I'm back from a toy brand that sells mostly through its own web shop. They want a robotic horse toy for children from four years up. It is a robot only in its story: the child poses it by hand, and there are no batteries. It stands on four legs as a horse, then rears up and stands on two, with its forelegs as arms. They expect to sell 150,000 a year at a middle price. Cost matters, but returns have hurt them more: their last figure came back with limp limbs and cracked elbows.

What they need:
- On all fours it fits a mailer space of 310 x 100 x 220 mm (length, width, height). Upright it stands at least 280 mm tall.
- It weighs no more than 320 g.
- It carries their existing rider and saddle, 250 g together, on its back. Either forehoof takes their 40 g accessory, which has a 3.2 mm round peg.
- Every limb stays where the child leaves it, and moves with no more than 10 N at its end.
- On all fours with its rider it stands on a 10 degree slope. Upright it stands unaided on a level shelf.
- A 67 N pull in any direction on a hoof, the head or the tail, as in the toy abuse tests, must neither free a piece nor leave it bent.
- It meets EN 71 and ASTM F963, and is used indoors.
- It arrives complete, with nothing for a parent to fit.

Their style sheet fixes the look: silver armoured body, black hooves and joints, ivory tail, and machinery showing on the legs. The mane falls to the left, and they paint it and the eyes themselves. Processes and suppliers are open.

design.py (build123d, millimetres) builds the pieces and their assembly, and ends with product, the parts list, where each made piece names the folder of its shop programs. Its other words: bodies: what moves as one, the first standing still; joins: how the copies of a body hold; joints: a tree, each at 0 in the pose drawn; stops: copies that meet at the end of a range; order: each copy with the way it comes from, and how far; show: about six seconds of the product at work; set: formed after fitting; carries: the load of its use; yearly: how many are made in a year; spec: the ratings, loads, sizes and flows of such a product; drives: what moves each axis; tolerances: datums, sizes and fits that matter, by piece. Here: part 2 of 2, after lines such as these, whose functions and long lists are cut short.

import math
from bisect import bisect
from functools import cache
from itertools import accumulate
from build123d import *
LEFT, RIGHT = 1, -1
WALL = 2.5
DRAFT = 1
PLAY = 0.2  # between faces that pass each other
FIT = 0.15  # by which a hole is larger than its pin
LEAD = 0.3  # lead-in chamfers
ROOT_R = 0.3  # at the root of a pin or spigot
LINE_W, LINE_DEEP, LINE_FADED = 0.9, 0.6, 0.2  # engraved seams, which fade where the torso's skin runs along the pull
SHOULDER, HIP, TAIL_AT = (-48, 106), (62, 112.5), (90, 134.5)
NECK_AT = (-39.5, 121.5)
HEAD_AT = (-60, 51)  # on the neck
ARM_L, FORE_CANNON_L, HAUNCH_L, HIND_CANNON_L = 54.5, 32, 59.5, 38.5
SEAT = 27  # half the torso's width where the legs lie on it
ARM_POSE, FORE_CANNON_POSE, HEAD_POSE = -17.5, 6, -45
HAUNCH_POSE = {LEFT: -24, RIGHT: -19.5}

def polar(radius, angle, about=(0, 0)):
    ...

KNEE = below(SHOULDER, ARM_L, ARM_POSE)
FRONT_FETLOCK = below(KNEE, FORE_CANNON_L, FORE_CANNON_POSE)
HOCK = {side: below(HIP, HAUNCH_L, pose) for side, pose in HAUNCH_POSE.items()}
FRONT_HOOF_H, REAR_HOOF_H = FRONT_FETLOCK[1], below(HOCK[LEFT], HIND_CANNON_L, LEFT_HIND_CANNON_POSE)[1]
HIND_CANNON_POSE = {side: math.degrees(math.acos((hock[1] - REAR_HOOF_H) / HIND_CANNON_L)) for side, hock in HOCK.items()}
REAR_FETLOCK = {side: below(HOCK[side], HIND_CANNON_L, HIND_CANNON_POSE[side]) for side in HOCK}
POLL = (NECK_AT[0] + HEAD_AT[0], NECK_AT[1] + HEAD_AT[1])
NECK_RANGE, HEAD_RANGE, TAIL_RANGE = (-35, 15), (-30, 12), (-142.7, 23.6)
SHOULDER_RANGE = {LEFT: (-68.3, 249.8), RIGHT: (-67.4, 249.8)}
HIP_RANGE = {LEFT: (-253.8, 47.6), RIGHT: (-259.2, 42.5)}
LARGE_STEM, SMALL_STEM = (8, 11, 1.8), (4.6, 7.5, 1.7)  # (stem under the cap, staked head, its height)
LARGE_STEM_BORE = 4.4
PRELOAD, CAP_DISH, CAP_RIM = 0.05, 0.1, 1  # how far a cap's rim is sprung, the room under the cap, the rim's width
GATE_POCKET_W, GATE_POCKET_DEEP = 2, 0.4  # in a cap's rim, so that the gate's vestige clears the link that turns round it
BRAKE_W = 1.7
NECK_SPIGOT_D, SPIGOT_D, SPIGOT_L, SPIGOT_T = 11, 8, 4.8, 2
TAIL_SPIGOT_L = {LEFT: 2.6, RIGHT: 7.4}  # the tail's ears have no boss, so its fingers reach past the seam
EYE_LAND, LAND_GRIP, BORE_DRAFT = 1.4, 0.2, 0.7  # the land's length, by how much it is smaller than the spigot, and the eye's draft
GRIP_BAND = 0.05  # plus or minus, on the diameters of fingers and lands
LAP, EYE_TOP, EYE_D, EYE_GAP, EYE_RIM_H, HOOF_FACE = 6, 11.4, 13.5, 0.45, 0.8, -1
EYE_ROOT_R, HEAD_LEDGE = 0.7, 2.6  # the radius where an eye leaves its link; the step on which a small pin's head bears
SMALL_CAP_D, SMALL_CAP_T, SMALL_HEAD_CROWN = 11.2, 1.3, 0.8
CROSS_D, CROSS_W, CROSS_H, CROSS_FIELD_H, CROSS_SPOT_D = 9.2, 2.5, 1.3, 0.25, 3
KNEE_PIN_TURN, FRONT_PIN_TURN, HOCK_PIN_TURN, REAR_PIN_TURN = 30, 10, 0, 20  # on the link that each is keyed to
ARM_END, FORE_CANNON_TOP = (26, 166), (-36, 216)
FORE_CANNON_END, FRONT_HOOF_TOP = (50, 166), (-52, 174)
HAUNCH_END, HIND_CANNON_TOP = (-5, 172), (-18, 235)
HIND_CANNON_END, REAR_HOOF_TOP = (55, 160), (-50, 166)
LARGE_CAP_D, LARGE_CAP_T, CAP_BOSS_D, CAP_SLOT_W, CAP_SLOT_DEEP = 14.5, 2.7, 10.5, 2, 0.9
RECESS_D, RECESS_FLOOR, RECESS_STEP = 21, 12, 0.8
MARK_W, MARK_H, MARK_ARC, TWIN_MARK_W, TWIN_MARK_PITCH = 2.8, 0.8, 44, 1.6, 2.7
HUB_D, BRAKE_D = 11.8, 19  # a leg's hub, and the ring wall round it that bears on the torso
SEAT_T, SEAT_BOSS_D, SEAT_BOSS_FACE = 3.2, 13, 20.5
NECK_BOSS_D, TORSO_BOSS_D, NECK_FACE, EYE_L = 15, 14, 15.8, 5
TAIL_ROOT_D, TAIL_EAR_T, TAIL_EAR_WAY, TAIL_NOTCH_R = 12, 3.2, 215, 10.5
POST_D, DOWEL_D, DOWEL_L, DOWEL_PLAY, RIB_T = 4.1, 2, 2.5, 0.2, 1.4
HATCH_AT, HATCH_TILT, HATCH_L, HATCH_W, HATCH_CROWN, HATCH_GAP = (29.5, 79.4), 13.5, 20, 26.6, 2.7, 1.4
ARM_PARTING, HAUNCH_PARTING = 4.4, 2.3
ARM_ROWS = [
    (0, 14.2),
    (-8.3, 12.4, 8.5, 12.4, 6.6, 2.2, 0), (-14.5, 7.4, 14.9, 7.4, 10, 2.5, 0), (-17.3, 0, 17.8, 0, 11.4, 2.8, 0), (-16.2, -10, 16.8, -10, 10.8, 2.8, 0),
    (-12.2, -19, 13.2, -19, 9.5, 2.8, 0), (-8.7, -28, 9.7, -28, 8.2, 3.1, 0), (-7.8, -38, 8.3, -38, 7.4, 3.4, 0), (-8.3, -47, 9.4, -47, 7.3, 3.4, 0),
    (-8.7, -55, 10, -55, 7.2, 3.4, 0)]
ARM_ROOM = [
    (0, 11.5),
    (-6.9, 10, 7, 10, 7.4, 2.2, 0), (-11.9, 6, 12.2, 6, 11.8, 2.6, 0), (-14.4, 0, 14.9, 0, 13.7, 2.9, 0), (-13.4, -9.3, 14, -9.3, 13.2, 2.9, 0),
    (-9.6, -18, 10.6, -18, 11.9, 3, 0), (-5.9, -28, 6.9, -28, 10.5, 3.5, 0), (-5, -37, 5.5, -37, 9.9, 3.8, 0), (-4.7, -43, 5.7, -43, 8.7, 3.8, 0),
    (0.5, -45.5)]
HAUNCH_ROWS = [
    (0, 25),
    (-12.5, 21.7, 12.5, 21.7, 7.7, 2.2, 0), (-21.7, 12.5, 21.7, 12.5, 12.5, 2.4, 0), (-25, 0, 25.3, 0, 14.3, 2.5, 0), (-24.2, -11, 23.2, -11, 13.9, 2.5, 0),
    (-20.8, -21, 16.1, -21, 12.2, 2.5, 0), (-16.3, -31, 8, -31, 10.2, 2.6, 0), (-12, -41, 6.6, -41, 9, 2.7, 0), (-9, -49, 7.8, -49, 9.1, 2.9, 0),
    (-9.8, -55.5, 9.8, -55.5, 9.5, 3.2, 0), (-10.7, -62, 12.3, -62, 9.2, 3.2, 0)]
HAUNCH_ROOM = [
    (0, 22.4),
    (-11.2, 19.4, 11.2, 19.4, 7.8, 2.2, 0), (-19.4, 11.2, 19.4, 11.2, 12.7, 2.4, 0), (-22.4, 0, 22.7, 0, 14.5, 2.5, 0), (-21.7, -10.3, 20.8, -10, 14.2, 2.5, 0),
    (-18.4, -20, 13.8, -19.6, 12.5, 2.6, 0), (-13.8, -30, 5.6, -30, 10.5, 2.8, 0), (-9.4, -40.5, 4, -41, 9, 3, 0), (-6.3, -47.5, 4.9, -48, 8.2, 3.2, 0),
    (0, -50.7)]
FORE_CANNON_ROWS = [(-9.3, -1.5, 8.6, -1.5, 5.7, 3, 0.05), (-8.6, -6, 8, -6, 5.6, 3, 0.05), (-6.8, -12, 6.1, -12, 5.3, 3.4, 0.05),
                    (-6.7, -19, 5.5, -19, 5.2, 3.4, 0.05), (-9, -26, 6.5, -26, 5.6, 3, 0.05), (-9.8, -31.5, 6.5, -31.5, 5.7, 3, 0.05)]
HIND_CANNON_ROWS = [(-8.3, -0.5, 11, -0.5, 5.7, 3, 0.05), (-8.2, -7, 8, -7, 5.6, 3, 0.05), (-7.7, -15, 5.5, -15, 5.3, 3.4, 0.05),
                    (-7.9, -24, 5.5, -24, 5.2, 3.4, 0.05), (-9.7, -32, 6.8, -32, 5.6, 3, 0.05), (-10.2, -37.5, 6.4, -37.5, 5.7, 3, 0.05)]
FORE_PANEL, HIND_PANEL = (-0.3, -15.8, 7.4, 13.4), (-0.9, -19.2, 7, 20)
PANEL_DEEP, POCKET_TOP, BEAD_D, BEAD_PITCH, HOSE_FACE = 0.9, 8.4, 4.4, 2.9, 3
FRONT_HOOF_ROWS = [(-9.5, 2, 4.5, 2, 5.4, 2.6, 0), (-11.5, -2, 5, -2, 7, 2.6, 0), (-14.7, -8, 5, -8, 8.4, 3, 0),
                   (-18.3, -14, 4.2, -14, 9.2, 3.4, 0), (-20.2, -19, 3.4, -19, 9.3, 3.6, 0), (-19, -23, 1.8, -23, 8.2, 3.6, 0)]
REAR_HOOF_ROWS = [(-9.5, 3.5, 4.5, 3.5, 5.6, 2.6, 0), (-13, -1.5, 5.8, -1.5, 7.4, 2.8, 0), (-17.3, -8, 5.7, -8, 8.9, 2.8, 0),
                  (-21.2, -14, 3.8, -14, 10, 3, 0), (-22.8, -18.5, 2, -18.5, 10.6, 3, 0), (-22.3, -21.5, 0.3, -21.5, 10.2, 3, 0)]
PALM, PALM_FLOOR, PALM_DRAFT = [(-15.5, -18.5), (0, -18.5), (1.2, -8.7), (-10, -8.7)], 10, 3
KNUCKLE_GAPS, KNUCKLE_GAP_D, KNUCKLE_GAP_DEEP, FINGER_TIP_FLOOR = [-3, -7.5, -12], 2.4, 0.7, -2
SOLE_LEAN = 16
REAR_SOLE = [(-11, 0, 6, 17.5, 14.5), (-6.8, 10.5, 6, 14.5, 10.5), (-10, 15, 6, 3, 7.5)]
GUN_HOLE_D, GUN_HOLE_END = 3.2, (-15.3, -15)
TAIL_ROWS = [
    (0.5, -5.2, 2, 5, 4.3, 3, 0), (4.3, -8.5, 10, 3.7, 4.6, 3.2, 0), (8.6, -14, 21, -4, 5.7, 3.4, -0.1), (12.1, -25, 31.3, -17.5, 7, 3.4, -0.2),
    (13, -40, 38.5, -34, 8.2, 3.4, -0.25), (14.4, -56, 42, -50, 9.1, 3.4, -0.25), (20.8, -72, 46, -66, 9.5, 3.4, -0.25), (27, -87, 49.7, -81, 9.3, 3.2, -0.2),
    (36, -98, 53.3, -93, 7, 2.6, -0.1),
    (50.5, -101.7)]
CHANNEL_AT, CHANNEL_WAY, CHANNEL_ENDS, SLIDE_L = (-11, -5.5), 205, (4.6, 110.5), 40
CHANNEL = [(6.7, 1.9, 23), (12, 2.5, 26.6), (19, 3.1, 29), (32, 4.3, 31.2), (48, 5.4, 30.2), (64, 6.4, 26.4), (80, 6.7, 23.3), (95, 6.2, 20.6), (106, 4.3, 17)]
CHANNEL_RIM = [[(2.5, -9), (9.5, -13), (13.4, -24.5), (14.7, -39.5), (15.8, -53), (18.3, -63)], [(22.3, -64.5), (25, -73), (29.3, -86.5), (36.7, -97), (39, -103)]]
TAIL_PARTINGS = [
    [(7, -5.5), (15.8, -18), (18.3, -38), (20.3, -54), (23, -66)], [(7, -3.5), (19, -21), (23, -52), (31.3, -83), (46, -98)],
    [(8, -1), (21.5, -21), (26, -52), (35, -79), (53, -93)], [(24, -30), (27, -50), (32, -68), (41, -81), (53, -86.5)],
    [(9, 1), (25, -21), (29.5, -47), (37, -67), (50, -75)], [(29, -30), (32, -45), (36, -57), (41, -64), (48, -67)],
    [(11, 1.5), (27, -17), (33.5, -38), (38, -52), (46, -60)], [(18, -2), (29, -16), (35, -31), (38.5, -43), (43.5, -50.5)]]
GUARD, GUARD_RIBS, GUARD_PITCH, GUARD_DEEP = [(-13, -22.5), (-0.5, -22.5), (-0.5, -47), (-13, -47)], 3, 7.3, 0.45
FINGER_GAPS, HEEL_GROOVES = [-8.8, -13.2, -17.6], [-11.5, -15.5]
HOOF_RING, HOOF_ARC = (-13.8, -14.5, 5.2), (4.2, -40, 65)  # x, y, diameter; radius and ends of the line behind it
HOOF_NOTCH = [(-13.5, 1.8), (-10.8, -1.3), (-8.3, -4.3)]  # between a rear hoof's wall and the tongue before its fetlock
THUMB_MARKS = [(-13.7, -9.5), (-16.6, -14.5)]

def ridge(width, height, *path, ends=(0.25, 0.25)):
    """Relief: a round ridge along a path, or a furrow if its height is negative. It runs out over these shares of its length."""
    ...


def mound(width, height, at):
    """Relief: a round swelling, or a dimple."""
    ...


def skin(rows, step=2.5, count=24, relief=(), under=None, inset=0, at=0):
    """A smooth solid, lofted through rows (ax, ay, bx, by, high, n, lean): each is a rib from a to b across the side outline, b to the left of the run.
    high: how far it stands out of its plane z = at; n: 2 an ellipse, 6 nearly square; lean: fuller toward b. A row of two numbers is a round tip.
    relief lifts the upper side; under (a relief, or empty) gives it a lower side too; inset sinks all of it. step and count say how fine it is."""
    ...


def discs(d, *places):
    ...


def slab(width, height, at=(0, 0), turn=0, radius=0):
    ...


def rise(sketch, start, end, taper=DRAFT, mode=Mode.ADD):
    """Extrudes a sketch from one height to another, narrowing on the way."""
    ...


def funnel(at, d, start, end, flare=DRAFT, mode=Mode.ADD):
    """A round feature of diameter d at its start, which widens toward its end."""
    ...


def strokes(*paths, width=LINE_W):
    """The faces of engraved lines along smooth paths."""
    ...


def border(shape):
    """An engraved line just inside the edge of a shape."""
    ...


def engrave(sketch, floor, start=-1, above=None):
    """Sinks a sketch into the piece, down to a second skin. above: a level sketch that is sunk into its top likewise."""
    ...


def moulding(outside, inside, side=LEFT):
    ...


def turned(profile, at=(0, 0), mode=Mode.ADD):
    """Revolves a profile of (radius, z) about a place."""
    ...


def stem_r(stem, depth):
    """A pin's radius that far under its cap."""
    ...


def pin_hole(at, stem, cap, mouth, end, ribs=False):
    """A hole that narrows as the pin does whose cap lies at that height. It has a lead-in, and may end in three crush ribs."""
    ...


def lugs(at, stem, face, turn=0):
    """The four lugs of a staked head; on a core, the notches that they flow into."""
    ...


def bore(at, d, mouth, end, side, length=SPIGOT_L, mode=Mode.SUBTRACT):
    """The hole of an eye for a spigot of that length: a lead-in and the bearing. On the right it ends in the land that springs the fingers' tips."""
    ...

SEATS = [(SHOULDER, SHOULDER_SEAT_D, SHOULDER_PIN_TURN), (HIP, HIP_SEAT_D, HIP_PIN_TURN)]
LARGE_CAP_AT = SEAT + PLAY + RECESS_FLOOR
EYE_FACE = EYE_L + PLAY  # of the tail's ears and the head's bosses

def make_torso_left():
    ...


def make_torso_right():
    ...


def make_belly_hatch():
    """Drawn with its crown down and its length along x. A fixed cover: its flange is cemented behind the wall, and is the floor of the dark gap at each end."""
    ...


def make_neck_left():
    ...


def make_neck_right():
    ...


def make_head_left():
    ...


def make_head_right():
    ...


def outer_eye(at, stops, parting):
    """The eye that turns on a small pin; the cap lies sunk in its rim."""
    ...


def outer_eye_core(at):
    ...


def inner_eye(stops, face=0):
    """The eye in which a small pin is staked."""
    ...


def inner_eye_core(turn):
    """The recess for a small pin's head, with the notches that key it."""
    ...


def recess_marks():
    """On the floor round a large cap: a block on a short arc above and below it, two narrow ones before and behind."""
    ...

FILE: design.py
def upper_leg(rows, room_rows, parting, length, stops, relief, lines, machinery):
    """The outside and inside of a leg's domed top link."""
    knee = (0, -length)
    with BuildPart() as outside:
        add(skin(rows, 1.5, 28, relief, under=(), at=parting))
        sunk = skin(rows, 1.5, 28, relief, under=(), inset=GUARD_DEEP, at=parting)
        if lines:
            engrave(lines, sunk)
        outer_eye(knee, stops, parting)
        # The recess for the cap, with a step round it and marks on its floor
        engrave(discs(RECESS_D + 2 * RECESS_STEP), sunk, parting + 1)
        funnel((0, 0), RECESS_D, RECESS_FLOOR, RECESS_FLOOR + 6, mode=Mode.SUBTRACT)
        rise(recess_marks(), RECESS_FLOOR - 0.5, RECESS_FLOOR + MARK_H, 0)
        pin_hole((0, 0), LARGE_STEM, RECESS_FLOOR, RECESS_FLOOR, parting, ribs=True)
    with BuildPart() as inside:
        add(skin(room_rows, 1, 32, [mound(d, -high, at) for d, high, at in machinery], at=-0.5))
        funnel((0, 0), RECESS_D + 2 * WALL, RECESS_FLOOR - WALL, 20, mode=Mode.SUBTRACT)
        # The ring wall that bears on the torso, the hub inside it, and ribs that tie both to the rim
        funnel((0, 0), BRAKE_D, -1, 20, mode=Mode.SUBTRACT)
        rise(discs(BRAKE_D - 2 * BRAKE_W), -1, RECESS_FLOOR - WALL)
        funnel((0, 0), HUB_D, -1, 20, mode=Mode.SUBTRACT)
        for way in (90, 210, 330):
            rise(slab(26, RIB_T + 0.3, polar(16, way), way), 16, 1.5, DRAFT / 2, Mode.SUBTRACT)
        rise(slab(70, 120, (0, -25)), 0, -20, 0)
        funnel((0, 0), 2 * stem_r(LARGE_STEM, RECESS_FLOOR - parting) + FIT, parting, 0, DRAFT / 2)
        outer_eye_core(knee)
    return outside.part, inside.part


@cache
def upper_foreleg():
    with BuildSketch() as guard:
        add(border(Polygon(*GUARD[::-1], align=None, mode=Mode.PRIVATE)))
        for k in range(GUARD_RIBS):
            add(border(slab(9, 4.4, (-8.3, GUARD[0][1] - 5 - k * GUARD_PITCH))))
    hose = [(5.5, 1.6, (0.5, y)) for y in range(-22, -43, -4)]  # imitation machinery
    return upper_leg(ARM_ROWS, ARM_ROOM, ARM_PARTING, ARM_L, ARM_END, [], guard.sketch, hose)


@cache
def haunch():
    tendon = [ridge(5, -0.7, (0, -32), (2, -42), (4.5, -53)), ridge(9, -0.45, (-17, -22), (-6, -26), (8, -23))]
    gears = [(8, 1.7, (-5, -24)), (5, 1.5, (2, -22)), (7, 1.7, (-3.5, -33)), (5, 1.5, (-2.5, -39)), (5, 1.5, (-1, -44))]  # imitation machinery
    return upper_leg(HAUNCH_ROWS, HAUNCH_ROOM, HAUNCH_PARTING, HAUNCH_L, HAUNCH_END, tendon, None, gears)


def cannon(rows, length, top, end, panel, pin_turn):
    """The outside and inside of a lower leg."""
    x, y, width, high = panel
    with BuildPart() as outside:
        add(skin(rows, 2, 20, under=(), at=LAP))
        engrave(slab(width, high, (x, y), radius=1.8), skin(rows, 2, 20, under=(), inset=PANEL_DEEP, at=LAP), LAP)
        inner_eye(top)
        outer_eye((0, -length), end, LAP)
    with BuildPart() as inside:
        rise(slab(width + 0.3, high + 0.6, (x, y), radius=1.8), -1, POCKET_TOP)
        # A ribbed hose lies in the pocket
        with BuildPart(mode=Mode.PRIVATE) as bead:
            rise(discs(BEAD_D), POCKET_TOP + 0.5, HOSE_FACE)
            fillet(bead.faces().sort_by(Axis.Z)[0].edges(), 1.7)
        with Locations((x, y)):
            with GridLocations(0, BEAD_PITCH, 1, math.ceil(high / BEAD_PITCH)):
                add(bead.part, mode=Mode.SUBTRACT)
        inner_eye_core(pin_turn)
        outer_eye_core((0, -length))
    return outside.part, inside.part


@cache
def fore_cannon():
    return cannon(FORE_CANNON_ROWS, FORE_CANNON_L, FORE_CANNON_TOP, FORE_CANNON_END, FORE_PANEL, KNEE_PIN_TURN)


@cache
def hind_cannon():
    return cannon(HIND_CANNON_ROWS, HIND_CANNON_L, HIND_CANNON_TOP, HIND_CANNON_END, HIND_PANEL, HOCK_PIN_TURN)


def hoof(rows, top, pin_turn, outer, inner, lines=None, hollow=None):
    """The outside and inside of a hoof, whose sole is still to be cut."""
    with BuildPart() as outside:
        add(skin(rows, 0.5, 36, outer, under=inner, at=LAP))
        if lines:
            engrave(lines, skin(rows, 2, 20, under=(), inset=LINE_DEEP, at=LAP), LAP)
        inner_eye(top, HOOF_FACE)
    with BuildPart() as inside:
        inner_eye_core(pin_turn)
        if hollow:
            add(hollow)
    return outside.part, inside.part


def palm():
    """What the core forms of a fist: its hollow, and the gaps between the finger tips below it."""
    with BuildPart() as core:
        with BuildSketch(mode=Mode.PRIVATE) as outline:
            Polygon(*PALM, align=None)
            fillet(outline.vertices(), 2.5)
        rise(outline.sketch, FINGER_TIP_FLOOR - KNUCKLE_GAP_D - 1, PALM_FLOOR, PALM_DRAFT)
        fillet(core.faces().sort_by(Axis.Z)[-1].edges(), 1)
        with Locations([(x, -FRONT_HOOF_H, FINGER_TIP_FLOOR - KNUCKLE_GAP_D / 2) for x in KNUCKLE_GAPS]):
            Cylinder(KNUCKLE_GAP_D / 2, 12, rotation=(90, 0, 0))
    return core.part


def under_sole(height):
    """The slide that forms a flat sole from below."""
    with Locations((-10, -height, LAP)):
        Box(80, 20, 28, align=(Align.CENTER, Align.MAX, Align.CENTER))


def front_sole():
    with BuildPart() as slide:
        under_sole(FRONT_HOOF_H)
        with Locations([(x, KNUCKLE_GAP_DEEP - KNUCKLE_GAP_D / 2 - FRONT_HOOF_H, LAP) for x in KNUCKLE_GAPS]):
            Cylinder(KNUCKLE_GAP_D / 2, 28)
    return slide.part


def rear_sole():
    with BuildPart() as slide:
        for x, up, z, length, width in REAR_SOLE:
            with BuildSketch(Plane.XZ.offset(REAR_HOOF_H - up)):
                with Locations((x, z)):
                    RectangleRounded(length, width, min(length, width) / 3)
        loft(ruled=True)
        under_sole(REAR_HOOF_H)
    return slide.part


def gun_hole():
    """The hole in a fist for the peg of the gun, square to the way the sole's slide draws."""
    with BuildPart() as pin:
        with BuildSketch(Plane((*GUN_HOLE_END, LAP), z_dir=(*polar(1, 180 - SOLE_LEAN), 0))):
            Circle(GUN_HOLE_D / 2)
        extrude(amount=24, taper=-DRAFT)
    return pin.part


@cache
def front_hoof():
    cuff = ridge(2.2, -0.8, (-14, -1.5), (-11, -4.5), (-8, -7), ends=(0, 0.3))
    fingers = [ridge(2.6, -1.1, (-18 - k * 1.2, y + 0.6), (-8, y), (7, y - 0.6), ends=(0.25, 0)) for k, y in enumerate(FINGER_GAPS)]
    thumb = [ridge(1.8, -0.6, (x - 1.5, y + 0.3), (x + 1.5, y)) for x, y in THUMB_MARKS]
    knuckles = [ridge(2.6, -1.1, (-1, y - 0.3), (7, y - 0.6), ends=(0.6, 0)) for y in FINGER_GAPS]
    return hoof(FRONT_HOOF_ROWS, FRONT_HOOF_TOP, FRONT_PIN_TURN, [cuff, *fingers], [cuff, *thumb, *knuckles], hollow=palm())


@cache
def rear_hoof():
    x, y, d = HOOF_RING
    both = [ridge(2.2, -0.8, (-13.5, 0.3), (-9, -4.5), (-3, -8), (7, -9), ends=(0, 0)), ridge(1.4, -0.35, (-25, -18.8), (3, -18.8), ends=(0, 0)),
            ridge(3, -1, *HOOF_NOTCH, ends=(0, 0.7)), *(ridge(2.6, -0.9, (-6, level), (6, level - 0.7), ends=(0.3, 0)) for level in HEEL_GROOVES)]
    with BuildSketch() as screw_head:
        add(border(discs(d, (x, y))))
        add(slab(LINE_W, d - 3 * LINE_W, (x, y)))
        radius, start, end = HOOF_ARC
        add(strokes([polar(radius, way, (x, y)) for way in (start, (start + end) / 2, end)]))
    return hoof(REAR_HOOF_ROWS, REAR_HOOF_TOP, REAR_PIN_TURN, both, both, screw_head.sketch)


def front_hoof_slides():
    return [front_sole(), gun_hole()]


def rear_hoof_slides():
    return [rear_sole()]


def make_upper_foreleg_left():
    return moulding(*upper_foreleg())


def make_upper_foreleg_right():
    return moulding(*upper_foreleg(), RIGHT)


def make_haunch_left():
    return moulding(*haunch())


def make_haunch_right():
    return moulding(*haunch(), RIGHT)


def make_fore_cannon_left():
    return moulding(*fore_cannon())


def make_fore_cannon_right():
    return moulding(*fore_cannon(), RIGHT)


def make_hind_cannon_left():
    return moulding(*hind_cannon())


def make_hind_cannon_right():
    return moulding(*hind_cannon(), RIGHT)


def make_front_hoof_left():
    outside, inside = front_hoof()
    return moulding(outside, [inside, *front_hoof_slides()])


def make_front_hoof_right():
    return mirror(make_front_hoof_left(), Plane.XY)


def make_rear_hoof_left():
    outside, inside = rear_hoof()
    return moulding(outside, [inside, *rear_hoof_slides()])


def make_rear_hoof_right():
    return mirror(make_rear_hoof_left(), Plane.XY)


# ---------------------------------------------------------------- tail
TAIL_BORES_MEET = EYE_L - TAIL_SPIGOT_L[LEFT]


@cache
def tail_outside():
    relief = [ridge(3, -0.95, *path, ends=(0.2, 0 if k else 0.3)) for k, path in enumerate(TAIL_PARTINGS)]
    # Each lock swells toward its tip, above the parting that ends it
    relief += [ridge(6, 1.1, *((x + 0.8, y + 2.6) for x, y in path[2:]), ends=(0.9, 0)) for path in TAIL_PARTINGS[2:]]
    with BuildPart() as tail:
        add(skin(TAIL_ROWS, 0.7, 56, relief))
        rise(discs(TAIL_ROOT_D), 0, EYE_L)
        mirror(about=Plane.XY)
        bore((0, 0), SPIGOT_D, EYE_L, TAIL_BORES_MEET, LEFT)
    return tail.part


def tail_inside():
    """What the core forms: the bore for the fingers, whose land lies beyond the parting."""
    with BuildPart() as pin:
        bore((0, 0), SPIGOT_D, -EYE_L, TAIL_BORES_MEET, RIGHT, TAIL_SPIGOT_L[RIGHT], Mode.ADD)
    return pin.part


@cache
def tail_channel():
    """What a slide forms from the front: the hollow of the tail, and the blunt rims of its two walls."""
    plane = Plane((*CHANNEL_AT, 0), x_dir=(*polar(1, CHANNEL_WAY + 90), 0), z_dir=(*polar(-1, CHANNEL_WAY), 0))
    rows = [(along, -half, along, half, deep, 3.2, 0) for along, half, deep in CHANNEL]
    with BuildPart() as slide:
        add(plane * skin([(CHANNEL_ENDS[0], 0), *rows, (CHANNEL_ENDS[1], 0)], 2.5, 32))
        extrude(faces().filter_by(plane)[0], amount=SLIDE_L)
        with BuildSketch():
            with BuildLine():
                upper, lower = CHANNEL_RIM
                Spline(upper)
                Line(upper[-1], lower[0])
                Spline(lower)
                Polyline(upper[0], *(polar(SLIDE_L, CHANNEL_WAY, end) for end in (upper[0], lower[-1])), lower[-1])
            make_face()
        extrude(amount=14, both=True)
    return slide.part


def make_tail():
    return moulding(tail_outside(), [tail_inside(), tail_channel()])


# ---------------------------------------------------------------- pins: the cap bears on z = 0, the stem points down
LARGE_REACH, SMALL_REACH = LARGE_CAP_AT - SEAT_BOSS_FACE, EYE_TOP - HEAD_LEDGE  # from the cap to the staked head


def cap_and_stem(cap_d, top, stem, length):
    """A cap that bears on its rim alone, with that profile on top and a pocket for the gate, and a stem with a radius at its root."""
    r = cap_d / 2
    with BuildPart() as pin:
        turned([(stem_r(stem, length), -length), (stem_r(stem, -CAP_DISH), CAP_DISH), (r - CAP_RIM - LEAD, CAP_DISH), (r - CAP_RIM, -PRELOAD), (r, -PRELOAD), *top])
        fillet(pin.edges().filter_by(GeomType.CIRCLE).filter_by_position(Axis.Z, 0, 2 * CAP_DISH).sort_by(SortBy.RADIUS)[0], ROOT_R)
        rise(slab(GATE_POCKET_W, 2 * GATE_POCKET_DEEP, (0, r)), top[-1][1], -PRELOAD, mode=Mode.SUBTRACT)
    return pin.part


def large_stem_bore(length):
    """Hollows a large pin's stem from its end."""
    funnel((0, 0), LARGE_STEM_BORE - 2 * LARGE_REACH * math.tan(math.radians(DRAFT / 2)), 0, -length, DRAFT / 2, Mode.SUBTRACT)


def plain_large_pin(length):
    """A large pin without its head, with a stem of that length."""
    r, boss = LARGE_CAP_D / 2, CAP_BOSS_D / 2
    top = [(r - 0.1, LARGE_CAP_T - 0.9), (r - 0.5, LARGE_CAP_T - 0.5), (boss + 0.2, LARGE_CAP_T - 0.5), (boss - 0.2, LARGE_CAP_T), (1, LARGE_CAP_T + 0.25)]
    with BuildPart() as pin:
        add(cap_and_stem(LARGE_CAP_D, top, LARGE_STEM, length))
        rise(slab(CAP_BOSS_D - 1.5, CAP_SLOT_W), LARGE_CAP_T + 1, LARGE_CAP_T - CAP_SLOT_DEEP, 3, Mode.SUBTRACT)
        large_stem_bore(length)
    return pin.part


def plain_small_pin(length):
    """A small pin without its head. An arched cross with a round middle stands on a low field on its cap."""
    r, cross, field = SMALL_CAP_D / 2, CROSS_D / 2, SMALL_CAP_T + CROSS_FIELD_H
    top = [(r - 0.05, SMALL_CAP_T - 0.25), (r - 0.3, SMALL_CAP_T), (cross + 0.25, SMALL_CAP_T), (cross + 0.1, field)]
    with BuildPart() as pin:
        with BuildSketch(Plane.XZ):
            with BuildLine():
                Polyline((0, SMALL_CAP_T + CROSS_H), (0, SMALL_CAP_T), (cross, SMALL_CAP_T), (cross, field + 0.2))
                TangentArc((0, SMALL_CAP_T + CROSS_H), (cross, field + 0.2), tangent=(1, 0))
            make_face()
        revolve(axis=Axis.Z)
        with BuildSketch():
            for turn in (0, 90):
                Rectangle(SMALL_CAP_D, CROSS_W, rotation=turn)
        extrude(amount=2 * (SMALL_CAP_T + CROSS_H), mode=Mode.INTERSECT)
        rise(discs(CROSS_SPOT_D), SMALL_CAP_T, SMALL_CAP_T + CROSS_H + 0.1, 3)
        add(cap_and_stem(SMALL_CAP_D, top, SMALL_STEM, length))
    return pin.part


def make_large_pin():
    """As staked: the end of its tube is rolled over the boss inside the torso."""
    _, head, high = LARGE_STEM
    with BuildPart() as pin:
        rise(discs(head), -LARGE_REACH, -LARGE_REACH - high, 0)
        fillet(pin.faces().sort_by(Axis.Z)[0].edges(), high / 2)
        lugs((0, 0), LARGE_STEM, -LARGE_REACH)
        large_stem_bore(LARGE_REACH + high)
        add(plain_large_pin(LARGE_REACH))
    return pin.part


def make_small_pin():
    """As staked: its domed head fills the recess on the leg's inner side."""
    _, head, high = SMALL_STEM
    edge, tip = -SMALL_REACH - high, -SMALL_REACH - high - SMALL_HEAD_CROWN
    with BuildPart() as pin:
        with BuildSketch(Plane.XZ):
            with BuildLine():
                Polyline((0, tip), (0, -SMALL_REACH), (head / 2, -SMALL_REACH), (head / 2, edge))
                TangentArc((0, tip), (head / 2, edge), tangent=(1, 0))
            make_face()
        revolve(axis=Axis.Z)
        lugs((0, 0), SMALL_STEM, -SMALL_REACH)
        add(plain_small_pin(SMALL_REACH))
    return pin.part


# ---------------------------------------------------------------- assembly
def stood(at=(0, 0), pose=0, side=LEFT, out=0):
    """Stands a piece up with its origin at (x, z), so far out from the middle on that side."""
    return Pos(at[0], -side * out, at[1]) * Rot(0, pose, 0) * Rot(90, 0, 0)


def leg_at(at, pose, side):
    return stood(at, pose, side, SEAT + PLAY)


def pin_at(at, turn, side, cap):
    return stood(at, -turn, side, SEAT + PLAY + cap) * Rot(0 if side == LEFT else 180, 0, 0)

if __name__ == "__main__":
    large_pin, small_pin = make_large_pin(), make_small_pin()
    hinges = [(side, at, turn) for side in (LEFT, RIGHT) for at, turn in (
        (KNEE, KNEE_PIN_TURN - FORE_CANNON_POSE), (FRONT_FETLOCK, FRONT_PIN_TURN), (HOCK[side], HOCK_PIN_TURN - HIND_CANNON_POSE[side]), (REAR_FETLOCK[side], REAR_PIN_TURN))]
    assembly = Compound(children=[
        stood() * make_torso_left(),  # Torso left-1
        stood() * make_torso_right(),  # Torso right-1
        Pos(HATCH_AT[0], 0, HATCH_AT[1]) * Rot(0, -HATCH_TILT, 0) * make_belly_hatch(),  # Belly hatch-1
        stood(NECK_AT) * make_neck_left(),  # Neck left-1
        stood(NECK_AT) * make_neck_right(),  # Neck right-1
        stood(POLL, HEAD_POSE) * make_head_left(),  # Head left-1
        stood(POLL, HEAD_POSE) * make_head_right(),  # Head right-1
        stood(TAIL_AT) * make_tail(),  # Tail-1
        leg_at(SHOULDER, ARM_POSE, LEFT) * make_upper_foreleg_left(),  # Upper foreleg left-1
        leg_at(KNEE, FORE_CANNON_POSE, LEFT) * make_fore_cannon_left(),  # Fore cannon left-1
        leg_at(FRONT_FETLOCK, 0, LEFT) * make_front_hoof_left(),  # Front hoof left-1
        leg_at(HIP, HAUNCH_POSE[LEFT], LEFT) * make_haunch_left(),  # Haunch left-1
        leg_at(HOCK[LEFT], HIND_CANNON_POSE[LEFT], LEFT) * make_hind_cannon_left(),  # Hind cannon left-1
        leg_at(REAR_FETLOCK[LEFT], 0, LEFT) * make_rear_hoof_left(),  # Rear hoof left-1
        leg_at(SHOULDER, ARM_POSE, RIGHT) * make_upper_foreleg_right(),  # Upper foreleg right-1
        leg_at(KNEE, FORE_CANNON_POSE, RIGHT) * make_fore_cannon_right(),  # Fore cannon right-1
        leg_at(FRONT_FETLOCK, 0, RIGHT) * make_front_hoof_right(),  # Front hoof right-1
        leg_at(HIP, HAUNCH_POSE[RIGHT], RIGHT) * make_haunch_right(),  # Haunch right-1
        leg_at(HOCK[RIGHT], HIND_CANNON_POSE[RIGHT], RIGHT) * make_hind_cannon_right(),  # Hind cannon right-1
        leg_at(REAR_FETLOCK[RIGHT], 0, RIGHT) * make_rear_hoof_right(),  # Rear hoof right-1
        *[pin_at(at, turn, side, RECESS_FLOOR) * large_pin for side in (LEFT, RIGHT) for at, *_, turn in SEATS],  # Large pin
        *[pin_at(at, turn, side, EYE_TOP) * small_pin for side, at, turn in hinges],  # Small pin
    ])


# ---------------------------------------------------------------- product
SILVER, BLACK, IVORY = "#a3a39b plastic", "#1c1918 plastic", "#efe8d2 plastic"
HANDS = {LEFT: "left", RIGHT: "right"}
pieces = {f"{name} {hand}": ("ABS", SILVER) for name in ("Torso", "Neck", "Head", "Upper foreleg", "Haunch", "Fore cannon", "Hind cannon") for hand in HANDS.values()}
pieces |= {f"{name} {hand}": ("PVC", BLACK) for name in ("Front hoof", "Rear hoof") for hand in HANDS.values()}
pieces |= {"Belly hatch": ("ABS", SILVER), "Tail": ("PVC", IVORY), "Large pin": ("acetal (POM)", BLACK), "Small pin": ("acetal (POM)", BLACK)}

bodies = {"torso": ["Torso left-1", "Torso right-1", "Belly hatch-1"], "neck": ["Neck left-1", "Neck right-1"], "head": ["Head left-1", "Head right-1"], "tail": ["Tail-1"]}
joins = [[f"{name} left-1", f"{name} right-1", "glue"] for name in ("Torso", "Neck", "Head")]  # solvent cement
joins += [["Belly hatch-1", f"Torso {hand}-1", "glue"] for hand in HANDS.values()]
joints, stops, leg_groups = [], [], []
half_steps = {side: [{"put": [f"Torso {hand}-1"]}] for side, hand in HANDS.items()}


def hinge(name, on, moves, at, y, travel, holds_by, meet, way=1, **flags):
    """A friction pivot, and the two pairs that meet at its ends. With way = -1 the chain runs up from the floor; the angles keep their sense."""
    on, moves = (on, moves)[::way]
    joints.append({"name": name, "type": "hinge", "on": on, "moves": moves, "at": [at[0], y, at[1]], "axis": [0, way, 0], "range": list(travel), "holds_by": holds_by, **flags})
    stops.extend({"joint": name, "at": end, "between": pair} for end, pair in zip(travel, meet))


def lap_range(upper, lower, bent):
    """The travel of a lap hinge from the pose, until its rear and its front shoulders meet."""
    return round(lower[0] - upper[0] - bent, 1), round(lower[1] - upper[1] - bent, 1)


hinge("neck", "torso", "neck", NECK_AT, 0, NECK_RANGE, ["Torso right-1", "Neck right-1"], 2 * [["Neck left-1", "Torso left-1"]])
hinge("head", "neck", "head", POLL, 0, HEAD_RANGE, ["Head right-1", "Neck right-1"], 2 * [["Head left-1", "Neck left-1"]])
hinge("tail", "torso", "tail", TAIL_AT, 0, TAIL_RANGE, ["Torso right-1", "Tail-1"], 2 * [["Tail-1", "Torso left-1"]])

for k, (side, hind) in enumerate((side, hind) for side in HANDS for hind in (False, True)):
    hand, outward, half = HANDS[side], [0, -side, 0], f"Torso {HANDS[side]}-1"
    if hind:
        kinds, names, places = ("Haunch", "Hind cannon", "Rear hoof"), ("hip", "hock", "rear fetlock"), (HIP, HOCK[side], REAR_FETLOCK[side])
        travels = (HIP_RANGE[side], lap_range(HAUNCH_END, HIND_CANNON_TOP, HIND_CANNON_POSE[side] - HAUNCH_POSE[side]), lap_range(HIND_CANNON_END, REAR_HOOF_TOP, -HIND_CANNON_POSE[side]))
        struck = [half, f"Fore cannon {hand}-1"]
    else:
        kinds, names, places = ("Upper foreleg", "Fore cannon", "Front hoof"), ("shoulder", "knee", "front fetlock"), (SHOULDER, KNEE, FRONT_FETLOCK)
        travels = (SHOULDER_RANGE[side], lap_range(ARM_END, FORE_CANNON_TOP, FORE_CANNON_POSE - ARM_POSE), lap_range(FORE_CANNON_END, FRONT_HOOF_TOP, -FORE_CANNON_POSE))
        struck = 2 * [f"Haunch {hand}-1"]
    upper, lower, foot = copies = [f"{kind} {hand}-1" for kind in kinds]
    links = [f"{hand} {kind.lower()}" for kind in kinds]
    pins = [f"Large pin-{k + 1}", f"Small pin-{2 * k + 1}", f"Small pin-{2 * k + 2}"]
    bodies["torso"].append(pins[0])
    bodies |= dict(zip(links, ([upper], [lower, pins[1]], [foot, pins[2]])))
    joins += [[pin, carrier, "stake"] for pin, carrier in zip(pins, (half, lower, foot))]  # ultrasonically, so that only the end of the stem softens
    meetings = ([[foot, other] for other in struck], 2 * [[lower, upper]], 2 * [[foot, lower]])
    for name, on, moves, at, travel, pin, eye, meet in zip(names, ["torso", *links], links, places, travels, pins, (upper, upper, lower), meetings):
        hinge(f"{hand} {name}", on, moves, at, -side * (SEAT + LAP), travel, [pin, eye], meet, -1 if hind and side == LEFT else 1, lifted=True)
    leg = f"{hand} {names[0]} leg"
    leg_groups.append({"group": leg, "steps": [{"put": [foot]}, *({"put": [copy], "from": outward, "travel": 25} for copy in (lower, pins[2], upper, pins[1]))]})
    half_steps[side] += [{"put": [copy], "from": outward, "travel": 30} for copy in (f"@{leg}", pins[0])]

FROM_LEFT, FROM_RIGHT = {"from": [0, -1, 0], "travel": 50}, {"from": [0, 1, 0], "travel": 50}


def gripping(at, d, root, length=SPIGOT_L):
    """The toleranced diameter of a brake's fingers or land, for a right spigot with that root and length."""
    return {"at": [at[0] + d / 2, at[1], round(length - EYE_LAND / 2 - root, 1)], "size": [-GRIP_BAND, GRIP_BAND]}


brakes = {"Torso right": [gripping(NECK_AT, NECK_SPIGOT_D, NECK_FACE + PLAY), gripping(TAIL_AT, SPIGOT_D, EYE_FACE, TAIL_SPIGOT_L[RIGHT])],
          "Neck right": [gripping((0, 0), NECK_SPIGOT_D - LAND_GRIP, NECK_FACE + PLAY), gripping(HEAD_AT, SPIGOT_D - LAND_GRIP, EYE_FACE)],
          "Head right": [gripping((0, 0), SPIGOT_D, EYE_FACE)],
          "Tail": [gripping((0, 0), SPIGOT_D - LAND_GRIP, EYE_FACE, TAIL_SPIGOT_L[RIGHT])]}

# Upright, it stands on straight hind legs and leans on its tail.
REARED, LEG_LEAN, TAIL_PROP = 90, -2, -101.4
upright = {"neck": -32, "head": -5, "tail": TAIL_PROP}
for side, hand in HANDS.items():
    upright |= {f"{hand} hip": LEG_LEAN - HAUNCH_POSE[side] - REARED, f"{hand} hock": round(HAUNCH_POSE[side] - HIND_CANNON_POSE[side], 1),
                f"{hand} rear fetlock": round(HIND_CANNON_POSE[side] - LEG_LEAN, 1), f"{hand} shoulder": -35, f"{hand} knee": 24, f"{hand} front fetlock": 0}

product = {
    "name": "Convertible cyborg horse",
    "yearly": 150000,
    "pieces": {name: {"folder": name.lower().replace(" ", "_"), "material": material, "finish": finish, **({"set": True} if name.endswith("pin") else {})}
               for name, (material, finish) in pieces.items()},
    "bodies": {"left rear hoof": bodies["left rear hoof"], **bodies},
    "joins": joins,
    "joints": sorted(joints, key=lambda joint: (joint["axis"][1], joint["at"][2] * (joint["axis"][1] < 0))),
    "stops": stops,
    "tolerances": {name: {"features": features} for name, features in brakes.items()},
    # The legs are riveted to the open halves of the torso, where the staking tool reaches their pins from inside.
    "order": [
        *leg_groups,
        *({"group": f"{hand} torso half", "steps": half_steps[side]} for side, hand in HANDS.items()),
        {"group": "neck and head", "steps": [{"put": ["Neck right-1"]}, {"put": ["Neck left-1"], **FROM_LEFT}, {"put": ["Head right-1"], **FROM_RIGHT}, {"put": ["Head left-1"], **FROM_LEFT}]},
        {"put": ["@right torso half"]},
        *({"put": [copy], **FROM_LEFT} for copy in ("@neck and head", "Tail-1", "Belly hatch-1", "@left torso half"))],
    "show": [
        {"move": {"left shoulder": 55, "left knee": -70, "left front fetlock": -35, "neck": -25, "head": -15, "tail": -60}, "seconds": 0.9},
        {"move": {"left shoulder": 0, "left knee": 0, "left front fetlock": 0, "right shoulder": 55, "right knee": -70, "right front fetlock": -35, "neck": 12, "head": 10, "tail": -20}, "seconds": 0.9},
        {"move": upright, "seconds": 1.8},
        {"move": {"left shoulder": 60, "right shoulder": 10, "left front fetlock": -30, "head": -15}, "seconds": 1},
        {"move": {joint["name"]: 0 for joint in joints}, "seconds": 1.8}],
    "drives": [],  # every joint is moved by hand
    "carries": [{"on": ["Torso left-1", "Torso right-1"], "newtons": 2.5}],  # rider and saddle
    "spec": {"size": [274, 88, 200], "grams": 270},
}
